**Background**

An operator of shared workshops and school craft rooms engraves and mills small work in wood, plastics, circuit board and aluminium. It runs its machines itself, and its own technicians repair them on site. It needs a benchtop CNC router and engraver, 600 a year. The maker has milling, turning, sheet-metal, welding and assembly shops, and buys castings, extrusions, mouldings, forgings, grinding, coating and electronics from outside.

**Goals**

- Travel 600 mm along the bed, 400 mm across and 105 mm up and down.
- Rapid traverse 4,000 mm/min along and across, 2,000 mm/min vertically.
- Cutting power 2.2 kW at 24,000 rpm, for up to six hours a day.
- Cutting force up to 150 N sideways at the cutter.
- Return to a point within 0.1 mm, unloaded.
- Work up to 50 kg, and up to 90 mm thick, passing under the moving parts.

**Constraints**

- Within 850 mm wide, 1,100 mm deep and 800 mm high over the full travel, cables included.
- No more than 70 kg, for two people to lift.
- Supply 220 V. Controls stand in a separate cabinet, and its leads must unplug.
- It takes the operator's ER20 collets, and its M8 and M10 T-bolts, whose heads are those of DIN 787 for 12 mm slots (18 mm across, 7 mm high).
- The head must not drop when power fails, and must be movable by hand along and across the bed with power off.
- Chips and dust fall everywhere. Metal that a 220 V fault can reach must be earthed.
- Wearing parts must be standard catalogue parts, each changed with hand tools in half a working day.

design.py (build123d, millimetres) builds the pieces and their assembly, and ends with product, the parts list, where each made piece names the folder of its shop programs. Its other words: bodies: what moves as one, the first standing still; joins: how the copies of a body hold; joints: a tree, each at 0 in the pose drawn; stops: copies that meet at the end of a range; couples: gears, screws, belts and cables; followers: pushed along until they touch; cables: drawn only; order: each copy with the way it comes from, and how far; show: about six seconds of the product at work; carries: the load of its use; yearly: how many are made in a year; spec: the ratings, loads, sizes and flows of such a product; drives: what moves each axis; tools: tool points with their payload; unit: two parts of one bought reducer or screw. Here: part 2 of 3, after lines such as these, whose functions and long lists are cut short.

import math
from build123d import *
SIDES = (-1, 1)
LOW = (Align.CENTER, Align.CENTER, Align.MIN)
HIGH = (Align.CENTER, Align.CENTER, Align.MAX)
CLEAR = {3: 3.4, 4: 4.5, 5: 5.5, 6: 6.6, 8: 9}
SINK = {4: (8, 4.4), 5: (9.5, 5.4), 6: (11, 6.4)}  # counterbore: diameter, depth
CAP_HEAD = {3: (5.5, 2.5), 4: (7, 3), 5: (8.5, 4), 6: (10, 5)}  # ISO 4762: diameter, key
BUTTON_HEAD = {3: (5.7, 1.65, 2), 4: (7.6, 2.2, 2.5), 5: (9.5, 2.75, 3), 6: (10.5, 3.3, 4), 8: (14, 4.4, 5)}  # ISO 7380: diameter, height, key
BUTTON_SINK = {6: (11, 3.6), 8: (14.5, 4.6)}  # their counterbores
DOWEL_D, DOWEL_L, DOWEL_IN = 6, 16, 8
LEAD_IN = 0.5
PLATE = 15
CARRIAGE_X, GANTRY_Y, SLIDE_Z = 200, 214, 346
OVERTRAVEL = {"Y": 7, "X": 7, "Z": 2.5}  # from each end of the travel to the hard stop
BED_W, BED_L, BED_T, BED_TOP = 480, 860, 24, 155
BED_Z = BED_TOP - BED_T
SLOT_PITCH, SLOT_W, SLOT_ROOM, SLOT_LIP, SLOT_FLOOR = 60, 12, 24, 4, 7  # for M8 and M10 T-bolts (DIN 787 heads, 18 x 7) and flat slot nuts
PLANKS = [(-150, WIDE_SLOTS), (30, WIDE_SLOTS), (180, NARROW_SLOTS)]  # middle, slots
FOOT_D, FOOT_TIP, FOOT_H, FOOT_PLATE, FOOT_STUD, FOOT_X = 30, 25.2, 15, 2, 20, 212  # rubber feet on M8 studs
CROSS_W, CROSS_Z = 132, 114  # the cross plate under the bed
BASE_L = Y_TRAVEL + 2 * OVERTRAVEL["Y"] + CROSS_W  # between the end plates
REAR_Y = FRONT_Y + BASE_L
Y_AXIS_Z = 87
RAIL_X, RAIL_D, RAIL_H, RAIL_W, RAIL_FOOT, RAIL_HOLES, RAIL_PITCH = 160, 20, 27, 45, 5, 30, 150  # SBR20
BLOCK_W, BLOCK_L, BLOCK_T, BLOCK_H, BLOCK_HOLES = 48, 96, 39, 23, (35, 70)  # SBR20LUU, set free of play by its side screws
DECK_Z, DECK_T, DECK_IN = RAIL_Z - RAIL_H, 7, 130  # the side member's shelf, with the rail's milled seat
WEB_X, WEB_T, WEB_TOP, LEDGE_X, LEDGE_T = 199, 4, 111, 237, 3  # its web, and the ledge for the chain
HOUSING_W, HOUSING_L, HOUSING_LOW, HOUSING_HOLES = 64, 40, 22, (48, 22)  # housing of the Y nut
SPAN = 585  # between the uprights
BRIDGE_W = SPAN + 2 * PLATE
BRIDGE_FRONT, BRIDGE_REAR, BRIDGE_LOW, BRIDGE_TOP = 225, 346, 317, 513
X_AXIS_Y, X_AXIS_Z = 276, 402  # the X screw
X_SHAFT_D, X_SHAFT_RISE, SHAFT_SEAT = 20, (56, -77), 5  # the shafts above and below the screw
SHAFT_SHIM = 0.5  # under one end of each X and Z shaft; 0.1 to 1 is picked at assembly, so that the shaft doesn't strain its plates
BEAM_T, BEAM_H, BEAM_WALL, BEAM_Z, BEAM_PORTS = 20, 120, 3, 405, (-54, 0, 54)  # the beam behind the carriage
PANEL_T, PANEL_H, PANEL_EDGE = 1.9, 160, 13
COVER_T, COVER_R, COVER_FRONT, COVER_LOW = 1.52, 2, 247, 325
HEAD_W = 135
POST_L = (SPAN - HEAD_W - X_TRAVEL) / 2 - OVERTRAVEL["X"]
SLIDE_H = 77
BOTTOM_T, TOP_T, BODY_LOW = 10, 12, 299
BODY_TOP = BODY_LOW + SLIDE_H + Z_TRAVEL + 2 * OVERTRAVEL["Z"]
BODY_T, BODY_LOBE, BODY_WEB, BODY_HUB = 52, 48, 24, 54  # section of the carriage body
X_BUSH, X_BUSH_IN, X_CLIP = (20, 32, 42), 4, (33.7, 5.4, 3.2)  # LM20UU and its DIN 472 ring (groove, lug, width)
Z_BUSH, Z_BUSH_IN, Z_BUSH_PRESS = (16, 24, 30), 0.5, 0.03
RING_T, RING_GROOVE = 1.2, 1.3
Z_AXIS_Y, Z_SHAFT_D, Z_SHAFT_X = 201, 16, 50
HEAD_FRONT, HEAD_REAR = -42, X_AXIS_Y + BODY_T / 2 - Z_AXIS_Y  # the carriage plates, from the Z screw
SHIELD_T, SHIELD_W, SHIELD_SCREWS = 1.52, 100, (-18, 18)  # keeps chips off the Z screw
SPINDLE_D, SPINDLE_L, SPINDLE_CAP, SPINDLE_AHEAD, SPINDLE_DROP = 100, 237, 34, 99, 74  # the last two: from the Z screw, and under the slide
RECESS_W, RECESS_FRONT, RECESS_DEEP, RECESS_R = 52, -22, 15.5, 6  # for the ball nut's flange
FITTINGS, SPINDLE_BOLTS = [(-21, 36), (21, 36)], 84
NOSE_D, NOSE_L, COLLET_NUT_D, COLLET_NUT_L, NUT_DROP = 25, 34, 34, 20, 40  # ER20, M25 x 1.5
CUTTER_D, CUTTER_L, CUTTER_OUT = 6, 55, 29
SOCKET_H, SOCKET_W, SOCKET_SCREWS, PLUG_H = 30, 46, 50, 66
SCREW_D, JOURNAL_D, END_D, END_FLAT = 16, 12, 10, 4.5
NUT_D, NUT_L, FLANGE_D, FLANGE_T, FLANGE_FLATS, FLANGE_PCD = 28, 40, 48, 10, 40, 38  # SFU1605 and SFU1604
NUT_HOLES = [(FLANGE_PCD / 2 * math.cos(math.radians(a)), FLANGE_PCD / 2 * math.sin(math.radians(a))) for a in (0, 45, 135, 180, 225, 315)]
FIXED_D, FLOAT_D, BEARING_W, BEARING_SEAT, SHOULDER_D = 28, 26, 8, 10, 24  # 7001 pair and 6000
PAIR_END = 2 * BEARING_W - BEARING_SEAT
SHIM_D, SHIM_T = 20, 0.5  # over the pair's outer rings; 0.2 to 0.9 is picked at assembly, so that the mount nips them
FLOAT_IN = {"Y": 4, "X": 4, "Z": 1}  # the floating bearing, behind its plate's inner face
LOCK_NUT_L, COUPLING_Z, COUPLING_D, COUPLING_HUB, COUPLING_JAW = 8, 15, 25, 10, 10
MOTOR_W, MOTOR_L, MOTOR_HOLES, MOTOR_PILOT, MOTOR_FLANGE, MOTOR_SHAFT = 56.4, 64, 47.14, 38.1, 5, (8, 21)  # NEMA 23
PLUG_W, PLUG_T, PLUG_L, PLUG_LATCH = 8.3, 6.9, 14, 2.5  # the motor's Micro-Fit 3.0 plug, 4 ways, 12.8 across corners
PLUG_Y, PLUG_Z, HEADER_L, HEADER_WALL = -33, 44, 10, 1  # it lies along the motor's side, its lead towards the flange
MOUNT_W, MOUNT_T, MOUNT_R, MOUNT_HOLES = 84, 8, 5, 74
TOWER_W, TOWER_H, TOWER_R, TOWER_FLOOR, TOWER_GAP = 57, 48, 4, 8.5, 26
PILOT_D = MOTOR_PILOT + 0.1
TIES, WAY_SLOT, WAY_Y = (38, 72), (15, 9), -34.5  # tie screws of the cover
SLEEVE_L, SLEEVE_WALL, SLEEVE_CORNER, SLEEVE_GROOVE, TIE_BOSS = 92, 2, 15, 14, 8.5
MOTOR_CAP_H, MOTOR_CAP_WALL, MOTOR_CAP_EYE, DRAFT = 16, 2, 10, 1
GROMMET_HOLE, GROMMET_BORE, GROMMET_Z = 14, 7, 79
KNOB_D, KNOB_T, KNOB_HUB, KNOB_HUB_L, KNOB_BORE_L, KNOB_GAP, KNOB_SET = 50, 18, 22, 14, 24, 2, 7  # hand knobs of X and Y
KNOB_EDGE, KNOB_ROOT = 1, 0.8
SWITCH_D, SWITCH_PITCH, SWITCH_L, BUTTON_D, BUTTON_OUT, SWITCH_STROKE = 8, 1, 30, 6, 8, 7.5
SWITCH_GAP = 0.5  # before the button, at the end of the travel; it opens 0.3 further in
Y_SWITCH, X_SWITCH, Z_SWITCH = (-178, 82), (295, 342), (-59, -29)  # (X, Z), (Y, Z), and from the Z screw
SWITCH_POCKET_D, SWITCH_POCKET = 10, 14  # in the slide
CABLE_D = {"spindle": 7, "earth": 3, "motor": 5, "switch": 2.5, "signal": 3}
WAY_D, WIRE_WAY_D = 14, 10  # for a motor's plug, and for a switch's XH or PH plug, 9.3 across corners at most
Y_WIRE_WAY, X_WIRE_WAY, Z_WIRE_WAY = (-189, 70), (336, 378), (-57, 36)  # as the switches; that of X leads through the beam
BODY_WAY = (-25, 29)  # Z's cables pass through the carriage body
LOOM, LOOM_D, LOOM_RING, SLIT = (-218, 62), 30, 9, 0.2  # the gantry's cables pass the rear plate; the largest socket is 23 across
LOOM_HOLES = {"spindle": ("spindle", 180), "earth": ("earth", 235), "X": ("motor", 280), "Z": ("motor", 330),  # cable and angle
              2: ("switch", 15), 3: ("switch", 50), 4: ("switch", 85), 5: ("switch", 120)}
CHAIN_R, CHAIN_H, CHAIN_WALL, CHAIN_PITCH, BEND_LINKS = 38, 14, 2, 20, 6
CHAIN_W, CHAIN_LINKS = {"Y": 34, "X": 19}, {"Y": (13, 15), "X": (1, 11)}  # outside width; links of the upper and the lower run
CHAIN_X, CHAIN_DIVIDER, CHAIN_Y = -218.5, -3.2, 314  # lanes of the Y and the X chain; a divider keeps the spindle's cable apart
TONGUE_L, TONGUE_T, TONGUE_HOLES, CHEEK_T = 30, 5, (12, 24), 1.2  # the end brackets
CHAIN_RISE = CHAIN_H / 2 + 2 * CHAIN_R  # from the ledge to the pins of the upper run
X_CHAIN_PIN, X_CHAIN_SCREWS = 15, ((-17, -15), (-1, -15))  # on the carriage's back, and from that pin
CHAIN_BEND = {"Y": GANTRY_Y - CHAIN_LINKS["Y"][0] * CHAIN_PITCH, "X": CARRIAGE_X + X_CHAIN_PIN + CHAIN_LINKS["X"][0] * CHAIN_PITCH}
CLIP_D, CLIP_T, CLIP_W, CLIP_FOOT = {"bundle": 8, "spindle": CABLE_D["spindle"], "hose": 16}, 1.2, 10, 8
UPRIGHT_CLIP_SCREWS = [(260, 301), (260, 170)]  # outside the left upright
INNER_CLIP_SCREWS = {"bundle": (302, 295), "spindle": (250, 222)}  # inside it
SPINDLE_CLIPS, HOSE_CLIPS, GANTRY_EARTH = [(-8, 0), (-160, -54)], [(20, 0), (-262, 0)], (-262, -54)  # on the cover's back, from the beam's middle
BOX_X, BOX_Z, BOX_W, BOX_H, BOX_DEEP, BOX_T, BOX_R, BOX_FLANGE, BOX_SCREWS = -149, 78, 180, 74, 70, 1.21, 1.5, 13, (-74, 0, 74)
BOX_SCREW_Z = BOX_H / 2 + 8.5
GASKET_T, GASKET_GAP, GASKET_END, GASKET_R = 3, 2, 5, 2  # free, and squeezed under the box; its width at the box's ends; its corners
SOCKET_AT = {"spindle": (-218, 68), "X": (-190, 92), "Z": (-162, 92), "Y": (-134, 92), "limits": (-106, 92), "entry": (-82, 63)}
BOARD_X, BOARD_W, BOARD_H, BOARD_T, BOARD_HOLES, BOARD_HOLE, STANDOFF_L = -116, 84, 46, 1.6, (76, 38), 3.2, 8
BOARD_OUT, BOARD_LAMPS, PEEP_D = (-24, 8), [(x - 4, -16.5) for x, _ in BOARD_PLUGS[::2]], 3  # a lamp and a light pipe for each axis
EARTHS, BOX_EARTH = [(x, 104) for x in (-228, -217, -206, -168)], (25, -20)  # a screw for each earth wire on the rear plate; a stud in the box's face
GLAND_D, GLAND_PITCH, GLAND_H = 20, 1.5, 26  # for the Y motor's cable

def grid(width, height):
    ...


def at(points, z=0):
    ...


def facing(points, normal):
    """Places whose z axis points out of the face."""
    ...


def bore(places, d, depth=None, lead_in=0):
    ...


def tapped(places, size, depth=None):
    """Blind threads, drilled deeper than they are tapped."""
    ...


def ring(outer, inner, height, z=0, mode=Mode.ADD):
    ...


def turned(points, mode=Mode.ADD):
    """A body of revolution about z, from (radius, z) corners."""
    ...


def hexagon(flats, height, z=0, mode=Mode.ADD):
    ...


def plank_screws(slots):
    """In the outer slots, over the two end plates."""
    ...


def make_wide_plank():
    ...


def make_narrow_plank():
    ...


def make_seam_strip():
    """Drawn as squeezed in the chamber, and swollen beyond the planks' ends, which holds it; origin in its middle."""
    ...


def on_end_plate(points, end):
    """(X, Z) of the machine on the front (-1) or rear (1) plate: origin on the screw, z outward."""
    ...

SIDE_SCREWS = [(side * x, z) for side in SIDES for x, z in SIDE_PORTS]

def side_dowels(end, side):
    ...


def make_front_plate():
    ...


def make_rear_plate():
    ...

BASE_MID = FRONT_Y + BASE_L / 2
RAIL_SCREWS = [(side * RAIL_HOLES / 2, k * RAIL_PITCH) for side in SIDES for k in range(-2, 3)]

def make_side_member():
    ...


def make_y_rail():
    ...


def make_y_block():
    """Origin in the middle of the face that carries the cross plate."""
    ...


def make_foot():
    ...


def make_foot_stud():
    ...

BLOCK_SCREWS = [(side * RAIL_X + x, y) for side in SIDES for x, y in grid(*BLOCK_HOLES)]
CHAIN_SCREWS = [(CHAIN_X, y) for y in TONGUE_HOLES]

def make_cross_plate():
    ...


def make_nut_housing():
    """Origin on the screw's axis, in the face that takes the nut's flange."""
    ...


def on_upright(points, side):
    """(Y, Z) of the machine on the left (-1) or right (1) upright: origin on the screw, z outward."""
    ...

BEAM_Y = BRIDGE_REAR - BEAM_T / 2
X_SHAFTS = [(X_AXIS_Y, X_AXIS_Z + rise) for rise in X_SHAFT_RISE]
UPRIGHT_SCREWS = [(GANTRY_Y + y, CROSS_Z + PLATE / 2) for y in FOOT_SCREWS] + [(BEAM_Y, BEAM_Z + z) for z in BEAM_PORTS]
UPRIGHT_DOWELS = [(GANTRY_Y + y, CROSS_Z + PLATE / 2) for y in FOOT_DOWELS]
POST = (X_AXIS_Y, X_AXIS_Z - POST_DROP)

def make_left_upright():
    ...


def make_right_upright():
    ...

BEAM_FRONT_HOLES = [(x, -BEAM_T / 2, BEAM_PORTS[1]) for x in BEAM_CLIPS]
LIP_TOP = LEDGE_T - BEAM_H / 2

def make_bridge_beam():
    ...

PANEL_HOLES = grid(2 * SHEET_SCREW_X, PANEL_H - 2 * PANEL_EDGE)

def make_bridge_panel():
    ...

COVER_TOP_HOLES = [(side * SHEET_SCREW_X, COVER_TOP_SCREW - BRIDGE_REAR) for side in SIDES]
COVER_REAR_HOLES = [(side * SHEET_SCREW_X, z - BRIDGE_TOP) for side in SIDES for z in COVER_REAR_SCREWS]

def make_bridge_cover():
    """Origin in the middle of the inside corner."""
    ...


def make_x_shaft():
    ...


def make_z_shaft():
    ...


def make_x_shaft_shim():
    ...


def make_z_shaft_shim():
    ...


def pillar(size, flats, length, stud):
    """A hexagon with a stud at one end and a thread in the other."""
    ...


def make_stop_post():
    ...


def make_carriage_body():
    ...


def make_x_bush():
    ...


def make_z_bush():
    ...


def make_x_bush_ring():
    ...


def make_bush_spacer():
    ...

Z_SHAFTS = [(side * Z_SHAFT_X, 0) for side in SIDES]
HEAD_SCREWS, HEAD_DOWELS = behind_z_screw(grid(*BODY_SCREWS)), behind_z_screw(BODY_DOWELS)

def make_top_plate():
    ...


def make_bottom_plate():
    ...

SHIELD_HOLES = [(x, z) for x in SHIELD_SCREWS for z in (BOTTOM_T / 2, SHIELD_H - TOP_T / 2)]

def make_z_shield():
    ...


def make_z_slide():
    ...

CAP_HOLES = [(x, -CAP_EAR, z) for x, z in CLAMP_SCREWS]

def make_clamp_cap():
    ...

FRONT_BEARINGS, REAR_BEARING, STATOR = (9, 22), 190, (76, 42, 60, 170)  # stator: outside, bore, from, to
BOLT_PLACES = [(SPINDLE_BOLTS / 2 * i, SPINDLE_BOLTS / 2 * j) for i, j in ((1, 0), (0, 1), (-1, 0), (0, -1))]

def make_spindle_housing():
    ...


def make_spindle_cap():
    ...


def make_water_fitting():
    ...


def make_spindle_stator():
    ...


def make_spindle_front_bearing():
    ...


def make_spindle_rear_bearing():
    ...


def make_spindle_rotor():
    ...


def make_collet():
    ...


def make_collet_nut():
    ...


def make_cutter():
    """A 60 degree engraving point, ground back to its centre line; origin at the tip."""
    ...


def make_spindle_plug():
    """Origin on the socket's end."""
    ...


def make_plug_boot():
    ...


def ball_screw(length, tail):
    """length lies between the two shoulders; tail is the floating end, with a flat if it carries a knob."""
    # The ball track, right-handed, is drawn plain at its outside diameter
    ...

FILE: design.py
# From the plate that carries the drive to the inner face of the far plate
REACH = {"Y": PLATE + BASE_L, "X": PLATE + SPAN, "Z": TOP_T + BODY_TOP - BODY_LOW}
SCREW_L = {axis: REACH[axis] + FLOAT_IN[axis] - BEARING_SEAT for axis in REACH}
KNOB_TAIL = PLATE - FLOAT_IN["X"] + KNOB_GAP + KNOB_BORE_L - 2


def make_y_screw():
    return ball_screw(SCREW_L["Y"], KNOB_TAIL)


def make_x_screw():
    return ball_screw(SCREW_L["X"], KNOB_TAIL)


def make_z_screw():
    return ball_screw(SCREW_L["Z"], BEARING_W + 3)


def make_ball_nut():
    """Origin in the face of the flange that seats."""
    with BuildPart() as nut:
        Cylinder(FLANGE_D / 2, FLANGE_T, align=HIGH)
        Box(FLANGE_D, FLANGE_FLATS, FLANGE_T, align=HIGH, mode=Mode.INTERSECT)
        bore(at(NUT_HOLES), CLEAR[5])
        Cylinder(NUT_D / 2 - 0.01, NUT_L, align=LOW)
        chamfer(nut.edges().group_by(Axis.Z)[-1], 0.8)
        bore([(0, 0, 0)], SCREW_D)
        bore([(0, 0, -FLANGE_T), (0, 0, NUT_L)], 22, 1)  # seats of the wipers
    return nut.part


# Balls, cage and seals of a bearing are drawn as part of its outer ring
def bearing_inner(d, shoulder):
    with BuildPart() as inner:
        ring(shoulder, d, BEARING_W)
    return inner.part


def bearing_outer(d, shoulder):
    with BuildPart() as outer:
        ring(d, shoulder + 0.6, BEARING_W)
        chamfer(outer.edges().filter_by(GeomType.CIRCLE).group_by(SortBy.RADIUS)[-1], 0.3)
    return outer.part


def make_fixed_inner():
    return bearing_inner(JOURNAL_D, 17.1)


def make_fixed_outer():
    return bearing_outer(FIXED_D, 17.1)


def make_shim():
    with BuildPart() as shim:
        ring(FIXED_D, SHIM_D + 0.06, SHIM_T)
    return shim.part


def make_floating_inner():
    return bearing_inner(END_D, 15.1)


def make_floating_outer():
    return bearing_outer(FLOAT_D, 15.1)


def make_screw_ring():
    """DIN 471, 10 x 1, as sprung into its groove."""
    with BuildPart() as clip:
        with BuildSketch():
            with Locations((0, 0.36)):
                Circle(6.24)
            with Locations((0, -2.9)):
                Rectangle(8.4, 6, align=(Align.CENTER, Align.MAX))
            Circle(8.1, mode=Mode.INTERSECT)
            Circle(4.8, mode=Mode.SUBTRACT)
            Rectangle(2.4, 12, align=(Align.CENTER, Align.MAX), mode=Mode.SUBTRACT)
            with Locations((-2.7, -6), (2.7, -6)):
                Circle(0.75, mode=Mode.SUBTRACT)
        extrude(amount=1)
    return clip.part


def make_lock_nut():
    """Its nose bears on the inner ring only."""
    with BuildPart() as nut:
        Cylinder(8, LOCK_NUT_L, align=LOW)
        hexagon(17, LOCK_NUT_L - 3, 3)
        bore([(0, 0, 0)], JOURNAL_D)
    return nut.part


PINCH_Y, PINCH_SEAT = 8.6, 3.5  # the clamp screw of a coupling hub


def claws(start, width, count, inner):
    """Sectors of the coupling, between its hubs."""
    with BuildSketch(Plane.XY.offset(COUPLING_HUB)) as face:
        reach, half = COUPLING_D, math.radians(width / 2)
        with PolarLocations(0, count, start):
            Polygon((0, 0), (reach * math.cos(half), -reach * math.sin(half)), (reach * math.cos(half), reach * math.sin(half)), align=None)
        Circle(COUPLING_D / 2, mode=Mode.INTERSECT)
        Circle(inner / 2, mode=Mode.SUBTRACT)
    return face.sketch


def coupling_hub(d):
    with BuildPart() as hub:
        ring(COUPLING_D, d, COUPLING_HUB)
        Box(1, COUPLING_D, COUPLING_HUB, align=(Align.CENTER, Align.MIN, Align.MIN), mode=Mode.SUBTRACT)
        with BuildSketch(Plane.YZ.offset(PINCH_SEAT)):
            with Locations((PINCH_Y, COUPLING_HUB / 2)):
                Circle(3)
        extrude(amount=COUPLING_D, mode=Mode.SUBTRACT)
        bore(facing([(PINCH_SEAT, PINCH_Y, COUPLING_HUB / 2)], (1, 0, 0)), CLEAR[3], PINCH_SEAT)
        bore(facing([(0, PINCH_Y, COUPLING_HUB / 2)], (1, 0, 0)), 3)
        extrude(claws(45, 60, 2, 14), amount=COUPLING_JAW - 1)
    return hub.part


def make_screw_hub():
    return coupling_hub(END_D)


def make_motor_hub():
    return coupling_hub(MOTOR_SHAFT[0])


def make_spider():
    with BuildPart() as spider:
        extrude(claws(0, 30, 4, 12), amount=COUPLING_JAW)
        ring(13.6, 9, COUPLING_JAW, COUPLING_HUB)
    return spider.part


def plug_outline(play=0):
    """The latch on one side keys it."""
    with BuildSketch() as outline:
        Rectangle(PLUG_W + play, PLUG_T + play)
        with Locations((PLUG_LATCH / 2, 0)):
            Rectangle(PLUG_W + PLUG_LATCH + play, 3 + play)
    return outline.sketch


def make_stepper():
    """NEMA 23; origin in the flange's face, the body above it."""
    with BuildPart() as motor:
        with BuildSketch() as face:
            Rectangle(MOTOR_W, MOTOR_W)
            chamfer(face.vertices(), 3)
        extrude(amount=MOTOR_L)
        with BuildSketch(Plane.XY.offset(MOTOR_FLANGE)):  # room for the screw heads
            with PolarLocations(MOTOR_HOLES / math.sqrt(2) + 10, 4, 45):
                SlotCenterToCenter(20, 9.6)
        extrude(amount=MOTOR_L, mode=Mode.SUBTRACT)
        bore(at(grid(MOTOR_HOLES, MOTOR_HOLES)), 5.1)
        Cylinder(MOTOR_PILOT / 2, 1.6, align=HIGH)
        with Locations((PLUG_LATCH / 2, PLUG_Y - PLUG_T / 2 - HEADER_WALL, PLUG_Z + PLUG_L + 2)):
            Box(PLUG_W + PLUG_LATCH + 2 * HEADER_WALL, PLUG_T + 3 * HEADER_WALL, HEADER_L, align=(Align.CENTER, Align.MIN, Align.MAX))
        extrude(Pos(0, PLUG_Y, PLUG_Z) * plug_outline(0.1), amount=PLUG_L, mode=Mode.SUBTRACT)
        turned([(0, -2), (4.1, -2), (4.1, 12), (17.2, 12), (17.2, 52), (4.1, 52), (4.1, 61), (0, 61)], Mode.SUBTRACT)
    return motor.part


def make_motor_plug():
    with BuildPart() as plug:
        extrude(plug_outline(), amount=PLUG_L)
    return plug.part


def make_stepper_rotor():
    r, length = MOTOR_SHAFT[0] / 2, MOTOR_SHAFT[1]
    with BuildPart() as rotor:
        turned([(0, -length), (r - 0.5, -length), (r, 0.5 - length), (r, 12.1), (17, 12.1), (17, 51.9), (r, 51.9), (r, 60), (0, 60)])
        with Locations((0, 0.5 - r, -length)):
            Box(2 * r, r, 15, align=(Align.CENTER, Align.MAX, Align.MIN), mode=Mode.SUBTRACT)
    return rotor.part


def mount_outline():
    with BuildSketch() as outline:
        RectangleRounded(MOUNT_W, MOUNT_W, MOUNT_R)
    return outline.sketch


def tower_outline():
    with BuildSketch() as outline:
        RectangleRounded(TOWER_W, TOWER_W, TOWER_R)
    return outline.sketch


def way_outline():
    with BuildSketch() as outline:
        with Locations((0, WAY_Y)):
            SlotOverall(*WAY_SLOT)
    return outline.sketch


def make_motor_mount():
    """Shuts the fixed bearings in, and carries the motor over the coupling."""
    with BuildPart() as mount:
        extrude(mount_outline(), amount=MOUNT_T)
        extrude(tower_outline(), amount=TOWER_H)
        bore([(0, 0, TOWER_H)], PILOT_D, TOWER_H - TOWER_FLOOR, LEAD_IN)
        bore([(0, 0, 0)], SHOULDER_D)
        bore(facing([(0, 0, 0)], (0, 0, -1)), FIXED_D, PAIR_END + SHIM_T, LEAD_IN)
        with Locations((0, 0, COUPLING_Z)):
            Box(MOUNT_W, TOWER_GAP, TOWER_H, align=LOW, mode=Mode.SUBTRACT)  # the key reaches the coupling here
        tapped(at(grid(MOTOR_HOLES, MOTOR_HOLES), TOWER_H), 5)
        bore(at(grid(MOUNT_HOLES, MOUNT_HOLES)), CLEAR[5])
        bore(at(grid(*TIES)), 4)
        extrude(way_outline(), amount=MOUNT_T, mode=Mode.SUBTRACT)
    return mount.part


def octagon(inset=0):
    with BuildSketch() as face:
        Rectangle(MOUNT_W - 2 * inset, MOUNT_W - 2 * inset)
        chamfer(face.vertices(), SLEEVE_CORNER - inset * (2 - math.sqrt(2)))
    return face.sketch


def sleeve_section():
    """The corner grooves clear the mount's screws."""
    with BuildSketch() as room:
        add(octagon(SLEEVE_WALL))
        with GridLocations(MOUNT_HOLES, MOUNT_HOLES, 2, 2):
            Circle(SLEEVE_GROOVE / 2 + SLEEVE_WALL, mode=Mode.SUBTRACT)
        with Locations(*[(x, math.copysign(MOUNT_W / 2, y)) for x, y in grid(*TIES)]):
            SlotCenterToCenter(MOUNT_W - TIES[1], TIE_BOSS, rotation=90, mode=Mode.SUBTRACT)
    with BuildSketch() as section:
        add(octagon())
        fillet(section.vertices(), 2)
        with GridLocations(MOUNT_HOLES, MOUNT_HOLES, 2, 2):
            Circle(SLEEVE_GROOVE / 2, mode=Mode.SUBTRACT)
        add(room.sketch, mode=Mode.SUBTRACT)
        with GridLocations(*TIES, 2, 2):
            Circle(CLEAR[4] / 2, mode=Mode.SUBTRACT)
    return section.sketch


SLEEVE_HOLE = (0, -MOUNT_W / 2, GROMMET_Z - MOUNT_T)


def make_motor_sleeve():
    with BuildPart() as sleeve:
        extrude(sleeve_section(), amount=SLEEVE_L)
        bore(facing([SLEEVE_HOLE], (0, -1, 0)), GROMMET_HOLE, 2 * SLEEVE_WALL)
    return sleeve.part


def cap_outside():
    with BuildPart() as outside:
        extrude(octagon(), amount=MOTOR_CAP_H, taper=DRAFT)
        chamfer(outside.edges().group_by(Axis.Z)[-1], 1)
    return outside.part


def cap_room():
    """What the core forms: the inside, less the wells of the tie screws."""
    well = SINK[4][0] / 2 + 0.6 * MOTOR_CAP_WALL
    with BuildPart() as room:
        extrude(octagon(MOTOR_CAP_WALL), amount=MOTOR_CAP_H - MOTOR_CAP_WALL, taper=DRAFT)
        fillet(room.edges().group_by(Axis.Z)[-1], MOTOR_CAP_WALL / 4)
        with GridLocations(*TIES, 2, 2):
            Cone(well, well + MOTOR_CAP_H * math.tan(math.radians(DRAFT)), MOTOR_CAP_H, align=LOW, mode=Mode.SUBTRACT)
    return room.part


def cap_wells():
    """What the cavity's pins form: the screw wells and the eye in the middle."""
    r, deep = SINK[4][0] / 2 - 0.2, MOTOR_CAP_H - MOTOR_CAP_WALL
    with BuildPart() as wells:
        with GridLocations(*TIES, 2, 2):
            Cylinder(CLEAR[4] / 2, MOTOR_CAP_H, align=LOW)
            with Locations((0, 0, MOTOR_CAP_WALL)):
                Cone(r, r + deep * math.tan(math.radians(DRAFT)), deep, align=LOW)
        with Locations((0, 0, deep)):
            Cone(MOTOR_CAP_EYE / 2, MOTOR_CAP_EYE / 2 + 0.2, MOTOR_CAP_WALL, align=LOW)
    return wells.part


def make_motor_cap():
    with BuildPart() as cap:
        add(cap_outside())
        add(cap_room(), mode=Mode.SUBTRACT)
        add(cap_wells(), mode=Mode.SUBTRACT)
    return cap.part


def grommet(skin):
    """The sleeve's outer face lies on z = 0."""
    with BuildPart() as rubber:
        with Locations((0, 0, 1), (0, 0, -SLEEVE_WALL - 1)):
            Cylinder(GROMMET_HOLE / 2 + 1.5, 2)
        fillet(rubber.edges(), 0.8)
        Cylinder(GROMMET_HOLE / 2, SLEEVE_WALL, align=HIGH)
        with Locations((0, 0, 2 - skin)):
            Cylinder(GROMMET_BORE / 2, SLEEVE_WALL + 4, align=HIGH, mode=Mode.SUBTRACT)
        if not skin:
            Box(GROMMET_HOLE, SLIT, GROMMET_HOLE, align=(Align.MIN, Align.CENTER, Align.CENTER), mode=Mode.SUBTRACT)
    return rubber.part


def make_motor_grommet():
    return grommet(0)


def make_blind_grommet():
    return grommet(0.8)


def entry_plug(d, ring_radius, holes):
    """Origin in the rear plate's inner face; two barbs hold it, and its flange takes a pull. Each cable is laid in through a slit."""
    r = d / 2
    with BuildPart() as rubber:
        barbs = [corner for z in (3, 8) for corner in ((r, z), (r + 0.4, z + 2), (r, z + 2))]
        turned([(0, 1), (r - 0.8, 1), (r, 2), *barbs, (r, PLATE), (r + 1.5, PLATE), (r + 1.5, PLATE + 2), (0, PLATE + 2)])
        with BuildSketch():
            for kind, angle in holes:
                with PolarLocations(ring_radius, 1, 180 - angle):
                    Circle(CABLE_D[kind] / 2)
                    Rectangle(d, SLIT, align=(Align.MIN, Align.CENTER))
        extrude(amount=PLATE + 2, mode=Mode.SUBTRACT)
    return rubber.part


def make_loom_grommet():
    return entry_plug(LOOM_D, LOOM_RING, LOOM_HOLES.values())


def make_lead_grommet():
    return entry_plug(WIRE_WAY_D, 0, [("switch", 270)])


def make_cable_gland():
    """Origin in the face that bears on the wall."""
    # Body, slit seal and cap are one piece; without the seal the motor's plug passes
    r = CABLE_D["motor"] / 2
    with BuildPart() as gland:
        hexagon(24, 5)
        turned([(0, -9), (GLAND_D / 2, -9), (GLAND_D / 2, 9), (12, 9), (12, GLAND_H - 5), (8, GLAND_H), (0, GLAND_H)])
        turned([(0, -9), (WAY_D / 2, -9), (WAY_D / 2, 12), (r, 12), (r, GLAND_H), (0, GLAND_H)], Mode.SUBTRACT)
    return gland.part


def make_gland_nut():
    return thin_nut(GLAND_D, 26, 6)


KNOB_L = KNOB_HUB_L + KNOB_T
KNOB_BORE = END_D + 0.02


def make_hand_knob():
    """Origin in the hub's end."""
    with BuildPart() as knob:
        Cylinder(KNOB_HUB / 2, KNOB_HUB_L, align=LOW)
        with Locations((0, 0, KNOB_HUB_L)):
            Cylinder(KNOB_D / 2, KNOB_T, align=LOW)
        chamfer(knob.edges().filter_by(GeomType.CIRCLE).group_by(SortBy.RADIUS)[-1], KNOB_EDGE)
        fillet(knob.edges().filter_by(GeomType.CIRCLE).group_by(SortBy.RADIUS)[0].sort_by(Axis.Z)[-1], KNOB_ROOT)
        chamfer(knob.edges().group_by(Axis.Z)[0], LEAD_IN)
        bore(facing([(0, 0, 0)], (0, 0, -1)), KNOB_BORE, KNOB_BORE_L, LEAD_IN)
        bore(facing([(KNOB_HUB / 2, 0, KNOB_SET)], (1, 0, 0)), 5, KNOB_HUB / 2)
    return knob.part


# ---------------------------------------------------------------- electrics

def make_limit_switch():
    """Origin in the barrel's front face; the button looks along z."""
    with BuildPart() as barrel:
        Cylinder(SWITCH_D / 2, SWITCH_L, align=HIGH)
        bore([(0, 0, 0)], BUTTON_D + 0.1, 6 + SWITCH_STROKE)
    return barrel.part


def make_limit_button():
    with BuildPart() as button:
        with Locations((0, 0, BUTTON_OUT)):
            Cylinder(BUTTON_D / 2, BUTTON_OUT + 6, align=HIGH)
        fillet(button.edges().group_by(Axis.Z)[-1], 1)
    return button.part


def thin_nut(d, flats, height):
    with BuildPart() as nut:
        hexagon(flats, height)
        bore([(0, 0, 0)], d)
    return nut.part


def make_limit_nut():
    return thin_nut(SWITCH_D, 11, 3)


def fixed_end_holes(axis):
    return [(0, CHAIN_LINKS[axis][1] * CHAIN_PITCH + y) for y in TONGUE_HOLES]


def drag_chain(axis, dividers=()):
    """Origin on the ledge, under the middle of the bend; both runs lie along y. The fixed end has a tongue with two threaded inserts."""
    # The links are one piece, lying as they do at this place of the axis
    (upper, lower), half = CHAIN_LINKS[axis], CHAIN_W[axis] / 2
    turn = [math.pi * k / BEND_LINKS for k in range(BEND_LINKS)]
    pins = ([Vector(k * CHAIN_PITCH, CHAIN_RISE) for k in range(upper, 0, -1)]
            + [Vector(-CHAIN_R * math.sin(t), CHAIN_RISE - CHAIN_R * (1 - math.cos(t))) for t in turn]
            + [Vector(k * CHAIN_PITCH, CHAIN_H / 2) for k in range(lower + 1)])
    links = [Location((a + b) / 2, math.degrees(math.atan2((b - a).Y, (b - a).X))) for a, b in zip(pins, pins[1:])]
    with BuildPart() as chain:
        for side in SIDES:
            with BuildSketch(Plane.YZ.offset(side * half)):  # eyes
                with Locations(*pins):
                    Circle(CHAIN_H / 2 - 0.5)
                    Circle(2.5, mode=Mode.SUBTRACT)
            extrude(amount=-side * 0.8)
            with BuildSketch(Plane.YZ.offset(side * (half - 0.8))):  # cheeks
                with Locations(*links):
                    SlotCenterToCenter(CHAIN_PITCH, CHAIN_H - 0.4)
            extrude(amount=-side * (CHAIN_WALL - 0.8))
        with BuildSketch(Plane.YZ):  # cross bars and tongue
            with Locations(*links):
                with GridLocations(0, CHAIN_H - CHAIN_WALL, 1, 2):
                    Rectangle(9, CHAIN_WALL)
            with Locations((pins[-1].X, 0)):
                Rectangle(TONGUE_L, TONGUE_T, align=(Align.MIN, Align.MIN))
        extrude(amount=half - 1.2, both=True)
        for x in dividers:
            with BuildSketch(Plane.YZ.offset(x)):
                with Locations(*links):
                    Rectangle(7, CHAIN_H - CHAIN_WALL)
            extrude(amount=0.6, both=True)
        bore(at(fixed_end_holes(axis), TONGUE_T), 4, TONGUE_T)
    return chain.part


def make_drag_chain():
    return drag_chain("Y", [CHAIN_DIVIDER])


def make_bridge_chain():
    return drag_chain("X")


CHAIN_DROP = CROSS_Z - FOOT_H - LEDGE_T - CHAIN_RISE
CHAIN_END_T = CHAIN_DROP - CHAIN_H / 2 - 0.2


def make_chain_end():
    """The Y chain's moving bracket; origin in its top face, over the last pin."""
    inside, r = CHAIN_W["Y"] / 2 + 0.1, CHAIN_H / 2 - 1
    with BuildPart() as end:
        with BuildSketch():
            with Locations((0, -CHAIN_H / 2)):
                RectangleRounded(2 * (inside + CHEEK_T), TONGUE_L + CHAIN_H / 2, 1, align=(Align.CENTER, Align.MIN))
        extrude(amount=-CHAIN_END_T)
        for side in SIDES:
            with BuildSketch(Plane.YZ.offset(side * inside)):  # cheeks
                with Locations((0, -CHAIN_DROP)):
                    Circle(r)
                    Rectangle(2 * r, CHAIN_DROP, align=(Align.CENTER, Align.MIN))
            extrude(amount=side * CHEEK_T)
        bore([(0, y, 0) for y in TONGUE_HOLES], 4)
    return end.part


BRIDGE_END_T = CHAIN_Y - CHAIN_W["X"] / 2 - 0.1 - X_AXIS_Y - BODY_T / 2


def make_bridge_chain_end():
    """The X chain's moving bracket; origin in the carriage's back, on the last pin."""
    far, top = BRIDGE_END_T + CHAIN_W["X"] + 0.2, CHAIN_H / 2 + 0.2
    low = X_CHAIN_SCREWS[0][1] - 5
    with BuildPart() as end:
        with BuildSketch(Plane.YZ.offset(CHAIN_H / 2)):
            Polygon((0, low), (BRIDGE_END_T, low), (BRIDGE_END_T, top), (far, top), (far, -top), (far + CHEEK_T, -top),
                    (far + CHEEK_T, top + CHAIN_WALL), (0, top + CHAIN_WALL), align=None)
        extrude(amount=-TONGUE_L)
        bore(facing([(x, 0, z) for x, z in X_CHAIN_SCREWS], (0, -1, 0)), CLEAR[4], BRIDGE_END_T)
    return end.part


def clip_eye(kind):
    """The middle of a clip's eye, from under its screw."""
    return -CLIP_D[kind] / 2 - CLIP_FOOT, CLIP_D[kind] / 2 + CLIP_T


def p_clip(kind):
    """Nylon; origin under its screw, the cable along y at -x."""
    x, z = clip_eye(kind)
    with BuildPart() as clip:
        with BuildSketch(Plane.XZ):
            with Locations((x, 0)):
                Rectangle(5 - x, 2 * CLIP_T, align=(Align.MIN, Align.MIN))
            with Locations((x, z)):
                Circle(z)
                Circle(CLIP_D[kind] / 2, mode=Mode.SUBTRACT)
        extrude(amount=CLIP_W / 2, both=True)
        bore([(0, 0, 0)], 4.4)
    return clip.part


def make_cable_clip():
    return p_clip("bundle")


def make_spindle_clip():
    return p_clip("spindle")


def make_hose_clip():
    return p_clip("hose")


BOX_SOCKETS = {name: (BOX_X - x, z - BOX_Z) for name, (x, z) in SOCKET_AT.items()}
BOX_CUTS = {"spindle": 20.2, "X": 16.2, "Z": 16.2, "Y": 16.2, "limits": 16.2, "entry": GLAND_D + 0.2}
BOX_PEEPS = [(BOX_X - BOARD_X + x, y) for x, y in BOARD_LAMPS]
BOX_FLANGE_HOLES = [(x, side * BOX_SCREW_Z) for x in BOX_SCREWS for side in SIDES]
BOX_BEND, HAT_W = BOX_R + BOX_T, BOX_W - 2 * BOX_T


def make_connector_box():
    """Origin under its flanges; a hat section, shut by two ends that are welded on all round."""
    h = BOX_H / 2
    with BuildPart() as box:
        with BuildSketch(Plane.YZ) as hat:
            inner = [(h + BOX_FLANGE, 0), (h + BOX_FLANGE, BOX_T), (h, BOX_T), (h, BOX_DEEP), (0, BOX_DEEP), (0, BOX_DEEP - BOX_T), (h - BOX_T, BOX_DEEP - BOX_T), (h - BOX_T, 0)]
            Polygon(*inner, align=None)
            for corner, radius in ((2, BOX_R), (3, BOX_BEND), (6, BOX_R), (7, BOX_BEND)):
                fillet(hat.vertices().sort_by_distance(inner[corner])[0], radius)
            mirror(about=Plane.YZ)
        extrude(amount=HAT_W / 2, both=True)
        for name, place in BOX_SOCKETS.items():
            bore(at([place], BOX_DEEP), BOX_CUTS[name], 2 * BOX_T)
        bore(at(BOX_PEEPS, BOX_DEEP), PEEP_D, 2 * BOX_T)
        bore(at([BOX_EARTH], BOX_DEEP), CLEAR[4], 2 * BOX_T)
        bore(at(BOX_FLANGE_HOLES), CLEAR[4], 2 * BOX_T)
    return box.part


def box_end_flat():
    """It covers the hat's section, out to the tips of the flanges."""
    h, toe = BOX_H / 2, 4
    half = [(h + BOX_FLANGE, 0), (h + BOX_FLANGE, toe), (h, toe + BOX_FLANGE), (h, BOX_DEEP)]
    with BuildSketch() as flat:
        Polygon(*half, *[(-x, y) for x, y in half[::-1]], align=None)
        fillet([v for v in flat.vertices() if v.Y > 1], BOX_BEND)
    return flat.sketch


def make_box_end():
    with BuildPart() as end:
        extrude(box_end_flat(), amount=BOX_T)
    return end.part


GASKET_SIZE = (BOX_W + 2, BOX_H + 2 * BOX_FLANGE + 2)
GASKET_WINDOW = (GASKET_SIZE[0] - 2 * GASKET_END, BOX_H + 2 * BOX_R)


def make_box_gasket():
    """Closed-cell foam, at its free thickness."""
    with BuildPart() as gasket:
        with BuildSketch():
            RectangleRounded(*GASKET_SIZE, GASKET_R)
            RectangleRounded(*GASKET_WINDOW, GASKET_R, mode=Mode.SUBTRACT)
            with Locations(*BOX_FLANGE_HOLES):
                Circle(CLEAR[4] / 2, mode=Mode.SUBTRACT)
        extrude(amount=GASKET_T)
    return gasket.part


SOCKET_BACK, SOCKET_FRONT, BOOT_L = 12, 11.5, 26


def socket(d, pins):
    """GX panel socket, keyed; the panel's back lies on its flange at z = 0."""
    with BuildPart() as shell:
        turned([(0, -7.5), (d / 2, -7.5), (d / 2, -2.5), (d / 2 + 1.5, -2.5), (d / 2 + 1.5, 0), (d / 2, 0), (d / 2, SOCKET_FRONT),
                (d / 2 - 1.4, SOCKET_FRONT), (d / 2 - 1.4, 1), (0, 1)])
        with Locations((0, d / 2 - 1.4, 1)):
            Box(2.2, 1.2, SOCKET_FRONT, align=LOW, mode=Mode.SUBTRACT)
        with BuildSketch(Plane.XY.offset(-SOCKET_BACK)):
            with PolarLocations(d / 4, pins, 90 + 180 / pins):
                Circle(0.75)
        extrude(amount=SOCKET_BACK + SOCKET_FRONT - 2)
    return shell.part


def make_motor_socket():
    return socket(16, 4)


def make_limit_socket():
    return socket(16, 5)


def make_spindle_socket():
    return socket(20, 4)


def make_socket_boot():
    """Stretched over the spindle socket's back: it covers the solder cups, so that nothing in the box is bare at 220 V."""
    with BuildPart() as boot:
        turned([(9.4, -2.5), (11.4, -2.5), (11.4, -14), (8.5, -BOOT_L), (6.5, -BOOT_L), (9.4, -14)])
    return boot.part


def make_socket_nut():
    return thin_nut(16, 18, 2)


def make_spindle_socket_nut():
    return thin_nut(20, 23, 2.5)


def make_limit_board():
    with BuildPart() as board:
        Box(BOARD_W, BOARD_H, BOARD_T, align=LOW)
        bore(at(grid(*BOARD_HOLES)), BOARD_HOLE)
    return board.part


PIPE_L = GASKET_GAP + BOX_DEEP - STANDOFF_L - BOARD_T - 2


def make_light_pipe():
    """Its ribs are pressed into the box's face, at z = 0."""
    # The crush ribs stand 0.15 proud; they are drawn as one band, as crushed
    with BuildPart() as pipe:
        Cylinder(PEEP_D / 2 - 0.1, PIPE_L, align=HIGH)
        Cylinder(PEEP_D / 2 + 0.04, 3, align=HIGH)
        Cylinder(PEEP_D / 2 + 0.7, 1.2, align=LOW)
        fillet(pipe.edges().group_by(Axis.Z)[-1], 1)
    return pipe.part


def make_standoff():
    return pillar(3, 5.5, STANDOFF_L, 6)


WASHER_T, TAG_T = 0.5, 0.8


def make_toothed_washer():
    with BuildPart() as washer:
        with BuildSketch():
            Circle(4)
            Circle(2.15, mode=Mode.SUBTRACT)
            with PolarLocations(4, 8):
                Rectangle(1.8, 1.2, mode=Mode.SUBTRACT)
        extrude(amount=WASHER_T)
    return washer.part


def make_earth_terminal():
    with BuildPart() as terminal:
        with BuildSketch():
            Circle(4.25)
            Rectangle(8, 3.4, align=(Align.MIN, Align.CENTER))
            Circle(2.15, mode=Mode.SUBTRACT)
        extrude(amount=TAG_T)
        with BuildSketch(Plane.YZ.offset(7)):
            with Locations((0, 2.2)):
                Circle(2.2)
        extrude(amount=8)
    return terminal.part


# ---------------------------------------------------------------- fasteners

def cap_screw(d, length):
    head, key = CAP_HEAD[d]
    with BuildPart() as screw:
        turned([(0, -length), (d / 2 - 0.5, -length), (d / 2, 0.5 - length), (d / 2, 0), (head / 2, 0), (head / 2, 0.9 * d), (head / 2 - 0.1 * d, d), (0, d)])
        hexagon(key, 0.55 * d, 0.45 * d, Mode.SUBTRACT)
    return screw.part


def button_screw(d, length):
    head, height, key = BUTTON_HEAD[d]
    with BuildPart() as screw:
        with BuildSketch(Plane.XZ):
            with BuildLine():
                Polyline((0.2 * head, height), (0, height), (0, -length), (d / 2 - 0.5, -length), (d / 2, 0.5 - length), (d / 2, 0), (head / 2, 0), (head / 2, 0.15 * height))
                RadiusArc((head / 2, 0.15 * height), (0.2 * head, height), -0.6 * head)
            make_face()
        revolve(axis=Axis.Z)
        hexagon(key, 0.6 * height, 0.4 * height, Mode.SUBTRACT)
    return screw.part


SET_SCREW_L = 6


def make_set_screw():
    with BuildPart() as screw:
        turned([(0, -SET_SCREW_L), (1.9, -SET_SCREW_L), (2.5, 0.6 - SET_SCREW_L), (2.5, 0), (0, 0)])
        hexagon(2.5, 3, -3, Mode.SUBTRACT)
    return screw.part


def make_earth_nut():
    """ISO 10511, M4."""
    with BuildPart() as nut:
        hexagon(7, 3.2)
        turned([(0, 3.2), (3.3, 3.2), (3.3, 4.5), (2.8, 5), (0, 5)])
        bore([(0, 0, 0)], 4)
    return nut.part


def make_dowel():
    with BuildPart() as dowel:
        Cylinder(DOWEL_D / 2, DOWEL_L, align=LOW)
        chamfer(dowel.edges().filter_by(GeomType.CIRCLE), 0.6)
    return dowel.part


# ---------------------------------------------------------------- places

def frame(origin, z, x):
    return Plane(origin=origin, x_dir=x, z_dir=z).location


def on(place, points, normal=(0, 0, 1)):
    return [place * spot for spot in facing(points, normal)]


FLIP = Rot(180, 0, 0)
END_PLATES = {end: frame((0, BASE_MID + end * BASE_L / 2, Y_AXIS_Z), (0, end, 0), (-end, 0, 0)) for end in SIDES}
SIDE_MEMBERS = {side: Pos(0, BASE_MID, 0) * Rot(0, 0, 90 - 90 * side) for side in SIDES}
RAILS = [Pos(side * RAIL_X, BASE_MID, DECK_Z) for side in SIDES]
FEET = [Pos(side * FOOT_X, BASE_MID + end * (BASE_L + PLATE) / 2, FOOT_H) for end in SIDES for side in SIDES]
CROSS = Pos(0, GANTRY_Y, CROSS_Z)
HOUSING = frame((0, GANTRY_Y - HOUSING_L / 2, Y_AXIS_Z), (0, -1, 0), (1, 0, 0))
UPRIGHTS = {side: frame((side * SPAN / 2, X_AXIS_Y, X_AXIS_Z), (side, 0, 0), (0, side, 0)) for side in SIDES}
BEAM = Pos(0, BEAM_Y, BEAM_Z)
PANEL = frame((0, BRIDGE_FRONT, BRIDGE_LOW + PANEL_H / 2), (0, -1, 0), (1, 0, 0))
COVER = Pos(0, BRIDGE_REAR, BRIDGE_TOP)
BODY = Pos(CARRIAGE_X, X_AXIS_Y, X_AXIS_Z)
TOP, BOTTOM = Pos(CARRIAGE_X, Z_AXIS_Y, BODY_TOP), Pos(CARRIAGE_X, Z_AXIS_Y, BODY_LOW - BOTTOM_T)

SHIELD = frame((CARRIAGE_X, Z_AXIS_Y + HEAD_FRONT, BODY_LOW - BOTTOM_T), (0, -1, 0), (1, 0, 0))
SLIDE = Pos(CARRIAGE_X, Z_AXIS_Y, SLIDE_Z)
CLAMP = SLIDE * Pos(0, -SPINDLE_AHEAD, 0)
SPINDLE = CLAMP * Pos(0, 0, -SPINDLE_DROP)
PLUG = SPINDLE * Pos(0, 0, SPINDLE_L + SOCKET_H)
CUTTER = SPINDLE * Pos(0, 0, -NUT_DROP - CUTTER_OUT)
GASKET = frame((BOX_X, REAR_Y + PLATE, BOX_Z), (0, 1, 0), (-1, 0, 0))
BOX = GASKET * Pos(0, 0, GASKET_GAP)
BOARD = frame((BOARD_X, REAR_Y + PLATE + STANDOFF_L, BOX_Z), (0, 1, 0), (-1, 0, 0))
SOCKETS = {name: BOX * Pos(*place, BOX_DEEP - BOX_T) for name, place in BOX_SOCKETS.items()}
CHAINS = {"Y": Pos(CHAIN_X, CHAIN_BEND["Y"], FOOT_H + LEDGE_T), "X": Pos(CHAIN_BEND["X"], CHAIN_Y, BEAM_Z + LIP_TOP) * Rot(0, 0, 90)}
BRIDGE_END = BODY * Pos(X_CHAIN_PIN, BODY_T / 2, BODY_WAY[1])


def on_cover(place, x):
    return frame((place[0], BRIDGE_REAR + COVER_T, BEAM_Z + place[1]), (0, 1, 0), x)


def inside_upright(kind):
    return frame((-SPAN / 2, *INNER_CLIP_SCREWS[kind]), (1, 0, 0), (0, -1, 0))


# The bare spots for the earth wires: four on the rear plate, one in the box and one on the cover
EARTH_SPOTS = ([frame((x, REAR_Y + PLATE, z), (0, 1, 0), (0, 0, -1)) for x, z in EARTHS]
               + [BOX * Pos(*BOX_EARTH, BOX_DEEP - BOX_T) * FLIP, on_cover(GANTRY_EARTH, (0, 0, -1))])
EARTH_TAGS = [spot * Pos(0, 0, WASHER_T) for spot in EARTH_SPOTS]
CLIPS = {"bundle": [frame((-BRIDGE_W / 2, y, z), (-1, 0, 0), (0, -1, 0)) for y, z in UPRIGHT_CLIP_SCREWS] + [inside_upright("bundle")]
                   + [BEAM * frame(hole, (0, -1, 0), (0, 0, 1)) for hole in BEAM_FRONT_HOLES],
         "spindle": [on_cover(SPINDLE_CLIPS[0], (1, 0, 0)), on_cover(SPINDLE_CLIPS[1], (0, 0, 1)), inside_upright("spindle")],
         "hose": [on_cover(HOSE_CLIPS[0], (-1, 0, 0)), on_cover(HOSE_CLIPS[1], (0, 0, 1))]}

AXES = ("Y", "X", "Z")
DRIVE = {"Y": frame((0, REAR_Y + PLATE, Y_AXIS_Z), (0, 1, 0), (0, 0, 1)),
         "X": frame((-BRIDGE_W / 2, X_AXIS_Y, X_AXIS_Z), (-1, 0, 0), (0, -1, 0)),
         "Z": frame((CARRIAGE_X, Z_AXIS_Y, BODY_TOP + TOP_T), (0, 0, 1), (-1, 0, 0))}
DRIVES = [DRIVE[axis] for axis in AXES]
NUTS = {"Y": HOUSING * FLIP, "X": frame((CARRIAGE_X - HEAD_W / 2, X_AXIS_Y, X_AXIS_Z), (1, 0, 0), (0, 0, 1)), "Z": SLIDE * Pos(0, 0, RECESS_DEEP)}
FLOATING = [DRIVE[axis] * Pos(0, 0, -REACH[axis] - FLOAT_IN[axis] - BEARING_W) for axis in AXES]
KNOBS = [DRIVE[axis] * Pos(0, 0, -REACH[axis] - PLATE - KNOB_GAP) * FLIP for axis in ("Y", "X")]
SCREW_HUB = Pos(0, 0, COUPLING_Z)
MOTOR_HUB = Pos(0, 0, COUPLING_Z + 2 * COUPLING_HUB + COUPLING_JAW) * FLIP
PINCH = frame((PINCH_SEAT, PINCH_Y, COUPLING_HUB / 2), (1, 0, 0), (0, 0, 1))
GROMMET = frame((0, -MOUNT_W / 2, GROMMET_Z), (0, -1, 0), (1, 0, 0))
X_SEATS = facing([(-SPAN / 2 - SHAFT_SEAT, y, z) for y, z in X_SHAFTS], (1, 0, 0))
Z_SEATS = on(BOTTOM, at(Z_SHAFTS, BOTTOM_T - SHAFT_SEAT))
X_BORES = [frame((CARRIAGE_X - HEAD_W / 2, y, z), (1, 0, 0), (0, 1, 0)) for y, z in X_SHAFTS]
Z_BORES = [SLIDE * Pos(x, y) for x, y in Z_SHAFTS]

# Limit switches: the plate's inner face, looking at what arrives; how far off that stops; where the lock nut sits
Y_STRIKE = (CROSS_W - BLOCK_L) / 2
LIMITS = ([(END_PLATES[end] * Pos(*on_end_plate([Y_SWITCH], end)[0]) * FLIP, Y_STRIKE, 0) for end in SIDES]
          + [(UPRIGHTS[side] * Pos(*on_upright([X_SWITCH], side)[0]) * FLIP, POST_L, 0) for side in SIDES]
          + [(BOTTOM * Pos(*Z_SWITCH, BOTTOM_T), SWITCH_POCKET, -BOTTOM_T - 3), (TOP * Pos(*Z_SWITCH) * FLIP, SWITCH_POCKET, -TOP_T - 3)])
SWITCHES = [face * Pos(0, 0, strike + OVERTRAVEL[AXES[k // 2]] - SWITCH_GAP - BUTTON_OUT) for k, (face, strike, _) in enumerate(LIMITS)]

if __name__ == "__main__":
    m4x8, m4x10, m4x16, m4x100 = button_screw(4, 8), button_screw(4, 10), cap_screw(4, 16), cap_screw(4, 100)
    m5x10, m5x12, m5x16, m5x20 = button_screw(5, 10), cap_screw(5, 12), cap_screw(5, 16), cap_screw(5, 20)
    m3x6, m3x10, m6x20, m6x40 = button_screw(3, 6), cap_screw(3, 10), cap_screw(6, 20), cap_screw(6, 40)
    m6x16, m8x20 = button_screw(6, 16), button_screw(8, 20)

    def put(piece, places):
        return [place * piece for place in places]

    def in_drives(piece, *places):
        return put(piece, [drive * place for drive in DRIVES for place in places])

    ball_nut, dowel = make_ball_nut(), make_dowel()
    sunk_6, sunk_5 = PLATE - SINK[6][1], SINK[5][1]
    assembly = Compound(children=[
        *put(make_wide_plank(), [Pos(x, 0, BED_Z) for x, _ in PLANKS[:2]]),  # Wide plank
        Pos(PLANKS[2][0], 0, BED_Z) * make_narrow_plank(),  # Narrow plank-1
        *put(make_seam_strip(), [Pos(middle + slots * SLOT_PITCH / 2, 0, BED_Z + BED_T / 2) for middle, slots in PLANKS[:2]]),  # Seam strip
        *put(m6x16, [Pos(middle + x, y, BED_Z + SLOT_FLOOR - BUTTON_SINK[6][1]) for middle, slots in PLANKS for x, y in plank_screws(slots)]),  # Bed screw
        END_PLATES[-1] * make_front_plate(),  # Front plate-1
        END_PLATES[1] * make_rear_plate(),  # Rear plate-1
        *put(make_side_member(), SIDE_MEMBERS.values()),  # Side member
        *put(m6x20, [spot for end in SIDES for spot in on(END_PLATES[end], at(on_end_plate(SIDE_SCREWS, end), sunk_6))]),  # Side screw
        *put(dowel, [spot for side in SIDES for end in SIDES for spot in on(END_PLATES[end], at(side_dowels(end, side), -DOWEL_IN))]),  # Side dowel
        *put(make_y_rail(), RAILS),  # Y rail
        *put(m5x12, [rail * Pos(x, y, RAIL_FOOT) for rail in RAILS for x, y in RAIL_SCREWS]),  # Rail screw
        *put(make_foot(), FEET),  # Foot
        *put(make_foot_stud(), FEET),  # Foot stud
        *put(make_y_block(), [CROSS * Pos(side * RAIL_X, 0) for side in SIDES]),  # Y block
        CROSS * make_cross_plate(),  # Cross plate-1
        HOUSING * make_nut_housing(),  # Nut housing-1
        *put(m6x20, on(CROSS, at(BLOCK_SCREWS + grid(*HOUSING_HOLES), sunk_6))),  # Cross screw
        UPRIGHTS[-1] * make_left_upright(),  # Left upright-1
        UPRIGHTS[1] * make_right_upright(),  # Right upright-1
        *put(m6x20, [spot for side in SIDES for spot in on(UPRIGHTS[side], at(on_upright(UPRIGHT_SCREWS, side), sunk_6))]),  # Upright screw
        *put(dowel, [spot for side in SIDES for spot in on(UPRIGHTS[side], at(on_upright(UPRIGHT_DOWELS, side), -DOWEL_IN))]),  # Upright dowel
        BEAM * make_bridge_beam(),  # Bridge beam-1
        PANEL * make_bridge_panel(),  # Bridge panel-1
        *put(m5x10, on(PANEL, at(PANEL_HOLES, PANEL_T))),  # Panel screw
        COVER * make_bridge_cover(),  # Bridge cover-1
        *put(m5x10, on(COVER, at(COVER_TOP_HOLES, COVER_T)) + on(COVER, [(x, COVER_T, z) for x, z in COVER_REAR_HOLES], (0, 1, 0))),  # Cover screw
        *put(make_x_shaft_shim(), X_SEATS),  # X shaft shim
        *put(make_x_shaft(), [seat * Pos(0, 0, SHAFT_SHIM) for seat in X_SEATS]),  # X shaft
        *put(m8x20, [spot for side in SIDES for spot in on(UPRIGHTS[side], at(on_upright(X_SHAFTS, side), PLATE - BUTTON_SINK[8][1]))]),  # X shaft screw
        *put(make_stop_post(), [UPRIGHTS[side] * Pos(*on_upright([POST], side)[0]) * FLIP for side in SIDES]),  # Stop post
        BODY * make_carriage_body(),  # Carriage body-1
        *put(make_x_bush(), [seat * Pos(0, 0, z) for z in (X_BUSH_IN, HEAD_W - X_BUSH_IN - X_BUSH[2]) for seat in X_BORES]),  # X bush
        *put(make_bush_spacer(), [seat * Pos(0, 0, X_BUSH_IN + X_BUSH[2]) for seat in X_BORES]),  # Bush spacer
        *put(make_x_bush_ring(), [seat * Pos(0, 0, z) for z in (X_BUSH_IN - RING_T, HEAD_W - X_BUSH_IN) for seat in X_BORES]),  # X bush ring
        TOP * make_top_plate(),  # Top plate-1
        BOTTOM * make_bottom_plate(),  # Bottom plate-1
        *put(m5x16, on(BOTTOM, at(HEAD_SCREWS, sunk_5), (0, 0, -1)) + on(TOP, at(HEAD_SCREWS, TOP_T - sunk_5))),  # Carriage screw
        *put(dowel, on(BOTTOM, at(HEAD_DOWELS, BOTTOM_T - DOWEL_IN)) + on(TOP, at(HEAD_DOWELS, -DOWEL_IN))),  # Carriage dowel
        *put(make_z_shaft_shim(), Z_SEATS),  # Z shaft shim
        *put(make_z_shaft(), [seat * Pos(0, 0, SHAFT_SHIM) for seat in Z_SEATS]),  # Z shaft
        *put(m6x20, on(BOTTOM, at(Z_SHAFTS), (0, 0, -1)) + on(TOP, at(Z_SHAFTS, TOP_T))),  # Z shaft screw
        SHIELD * make_z_shield(),  # Z shield-1
        *put(m4x8, on(SHIELD, at(SHIELD_HOLES, SHIELD_T))),  # Shield screw
        SLIDE * make_z_slide(),  # Z slide-1
        *put(make_z_bush(), [seat * Pos(0, 0, z) for z in (Z_BUSH_IN, SLIDE_H - Z_BUSH_IN - Z_BUSH[2]) for seat in Z_BORES]),  # Z bush
        CLAMP * make_clamp_cap(),  # Clamp cap-1
        *put(m6x40, on(CLAMP, [(x, y + SINK[6][1], z) for x, y, z in CAP_HOLES], (0, -1, 0))),  # Clamp screw
        SPINDLE * make_spindle_housing(),  # Spindle housing-1
        SPINDLE * make_spindle_cap(),  # Spindle cap-1
        *put(cap_screw(5, 40), on(SPINDLE, at(BOLT_PLACES, SPINDLE_L - sunk_5))),  # Spindle bolt
        *put(make_water_fitting(), on(SPINDLE, at(FITTINGS, SPINDLE_L))),  # Water fitting
        SPINDLE * make_spindle_stator(),  # Spindle stator-1
        *put(make_spindle_front_bearing(), [SPINDLE * Pos(0, 0, z) for z in FRONT_BEARINGS]),  # Spindle front bearing
        SPINDLE * Pos(0, 0, REAR_BEARING) * make_spindle_rear_bearing(),  # Spindle rear bearing-1
        SPINDLE * make_spindle_rotor(),  # Spindle rotor-1
        SPINDLE * make_collet(),  # Collet-1
        SPINDLE * make_collet_nut(),  # Collet nut-1
        CUTTER * make_cutter(),  # Cutter-1
        PLUG * make_spindle_plug(),  # Spindle plug-1
        PLUG * make_plug_boot(),  # Plug boot-1
        DRIVE["Y"] * make_y_screw(),  # Y ball screw-1
        DRIVE["X"] * make_x_screw(),  # X ball screw-1
        DRIVE["Z"] * make_z_screw(),  # Z ball screw-1
        NUTS["Y"] * ball_nut,  # Y ball nut-1
        NUTS["X"] * ball_nut,  # X ball nut-1
        NUTS["Z"] * ball_nut,  # Z ball nut-1
        *put(m5x20, [spot for axis in AXES for spot in on(NUTS[axis], at(NUT_HOLES, -FLANGE_T), (0, 0, -1))]),  # Nut screw
        *in_drives(make_fixed_inner(), Pos(0, 0, -BEARING_SEAT), Pos(0, 0, BEARING_W - BEARING_SEAT)),  # Fixed inner ring
        *in_drives(make_fixed_outer(), Pos(0, 0, -BEARING_SEAT), Pos(0, 0, BEARING_W - BEARING_SEAT)),  # Fixed outer ring
        *in_drives(make_shim(), Pos(0, 0, PAIR_END)),  # Shim
        *put(make_floating_inner(), FLOATING),  # Floating inner ring
        *put(make_floating_outer(), FLOATING),  # Floating outer ring
        *put(make_screw_ring(), [place * Pos(0, 0, -1) for place in FLOATING]),  # Screw ring
        *in_drives(make_lock_nut(), Pos(0, 0, PAIR_END)),  # Lock nut
        *in_drives(make_screw_hub(), SCREW_HUB),  # Screw hub
        *in_drives(make_spider(), SCREW_HUB),  # Spider
        *in_drives(make_motor_hub(), MOTOR_HUB),  # Motor hub
        *in_drives(m3x10, SCREW_HUB * PINCH, MOTOR_HUB * PINCH),  # Hub screw
        *in_drives(make_motor_mount(), Pos()),  # Motor mount
        *in_drives(m5x16, *[Pos(x, y, MOUNT_T) for x, y in grid(MOUNT_HOLES, MOUNT_HOLES)]),  # Mount screw
        *in_drives(make_stepper(), Pos(0, 0, TOWER_H)),  # Stepper
        *in_drives(make_stepper_rotor(), Pos(0, 0, TOWER_H)),  # Stepper rotor
        *in_drives(make_motor_plug(), Pos(0, PLUG_Y, TOWER_H + PLUG_Z)),  # Motor plug
        *in_drives(m5x16, *[Pos(x, y, TOWER_H + MOTOR_FLANGE) for x, y in grid(MOTOR_HOLES, MOTOR_HOLES)]),  # Motor screw
        *in_drives(make_motor_sleeve(), Pos(0, 0, MOUNT_T)),  # Motor sleeve
        *in_drives(make_motor_cap(), Pos(0, 0, MOUNT_T + SLEEVE_L)),  # Motor cap
        *in_drives(m4x100, *[Pos(x, y, MOUNT_T + SLEEVE_L + MOTOR_CAP_WALL) for x, y in grid(*TIES)]),  # Tie screw
        *put(make_motor_grommet(), [DRIVE[axis] * GROMMET for axis in ("Y", "X")]),  # Motor grommet
        DRIVE["Z"] * GROMMET * make_blind_grommet(),  # Blind grommet-1
        *put(make_hand_knob(), KNOBS),  # Hand knob
        *put(make_set_screw(), [knob * frame((END_FLAT + SET_SCREW_L, 0, KNOB_SET), (1, 0, 0), (0, 0, 1)) for knob in KNOBS]),  # Set screw
        *put(make_limit_switch(), SWITCHES),  # Limit switch
        *put(make_limit_button(), SWITCHES),  # Limit button
        *put(make_limit_nut(), [face * Pos(0, 0, seat) for face, _, seat in LIMITS]),  # Limit nut
        CHAINS["Y"] * make_drag_chain(),  # Drag chain-1
        CROSS * Pos(CHAIN_X, 0) * make_chain_end(),  # Chain end-1
        *put(m4x16, on(CROSS, at(CHAIN_SCREWS, PLATE - SINK[4][1]))),  # Chain screw
        CHAINS["X"] * make_bridge_chain(),  # Bridge chain-1
        BRIDGE_END * make_bridge_chain_end(),  # Bridge chain end-1
        *put(m4x8, on(BRIDGE_END, [(x, BRIDGE_END_T, z) for x, z in X_CHAIN_SCREWS], (0, 1, 0))),  # Bridge chain screw
        *put(m4x8, [spot for axis, chain in CHAINS.items() for spot in on(chain, at(fixed_end_holes(axis), -LEDGE_T), (0, 0, -1))]),  # Ledge screw
        *put(make_cable_clip(), CLIPS["bundle"][:3]),  # Cable clip
        *put(make_cable_clip(), CLIPS["bundle"][3:]),  # Beam clip
        *put(make_spindle_clip(), CLIPS["spindle"]),  # Spindle clip
        *put(make_hose_clip(), CLIPS["hose"]),  # Hose clip
        *put(m4x8, [clip * Pos(0, 0, 2 * CLIP_T) for clip in CLIPS["bundle"] + CLIPS["spindle"][2:]]),  # Clip screw
        *put(m4x10, [clip * Pos(0, 0, 2 * CLIP_T) for clip in CLIPS["spindle"][:2] + CLIPS["hose"]]),  # Rear clip screw
        END_PLATES[1] * Pos(*on_end_plate([LOOM], 1)[0]) * make_loom_grommet(),  # Loom grommet-1
        END_PLATES[1] * Pos(*on_end_plate([Y_WIRE_WAY], 1)[0]) * make_lead_grommet(),  # Lead grommet-1
        GASKET * make_box_gasket(),  # Box gasket-1
        BOX * make_connector_box(),  # Connector box-1
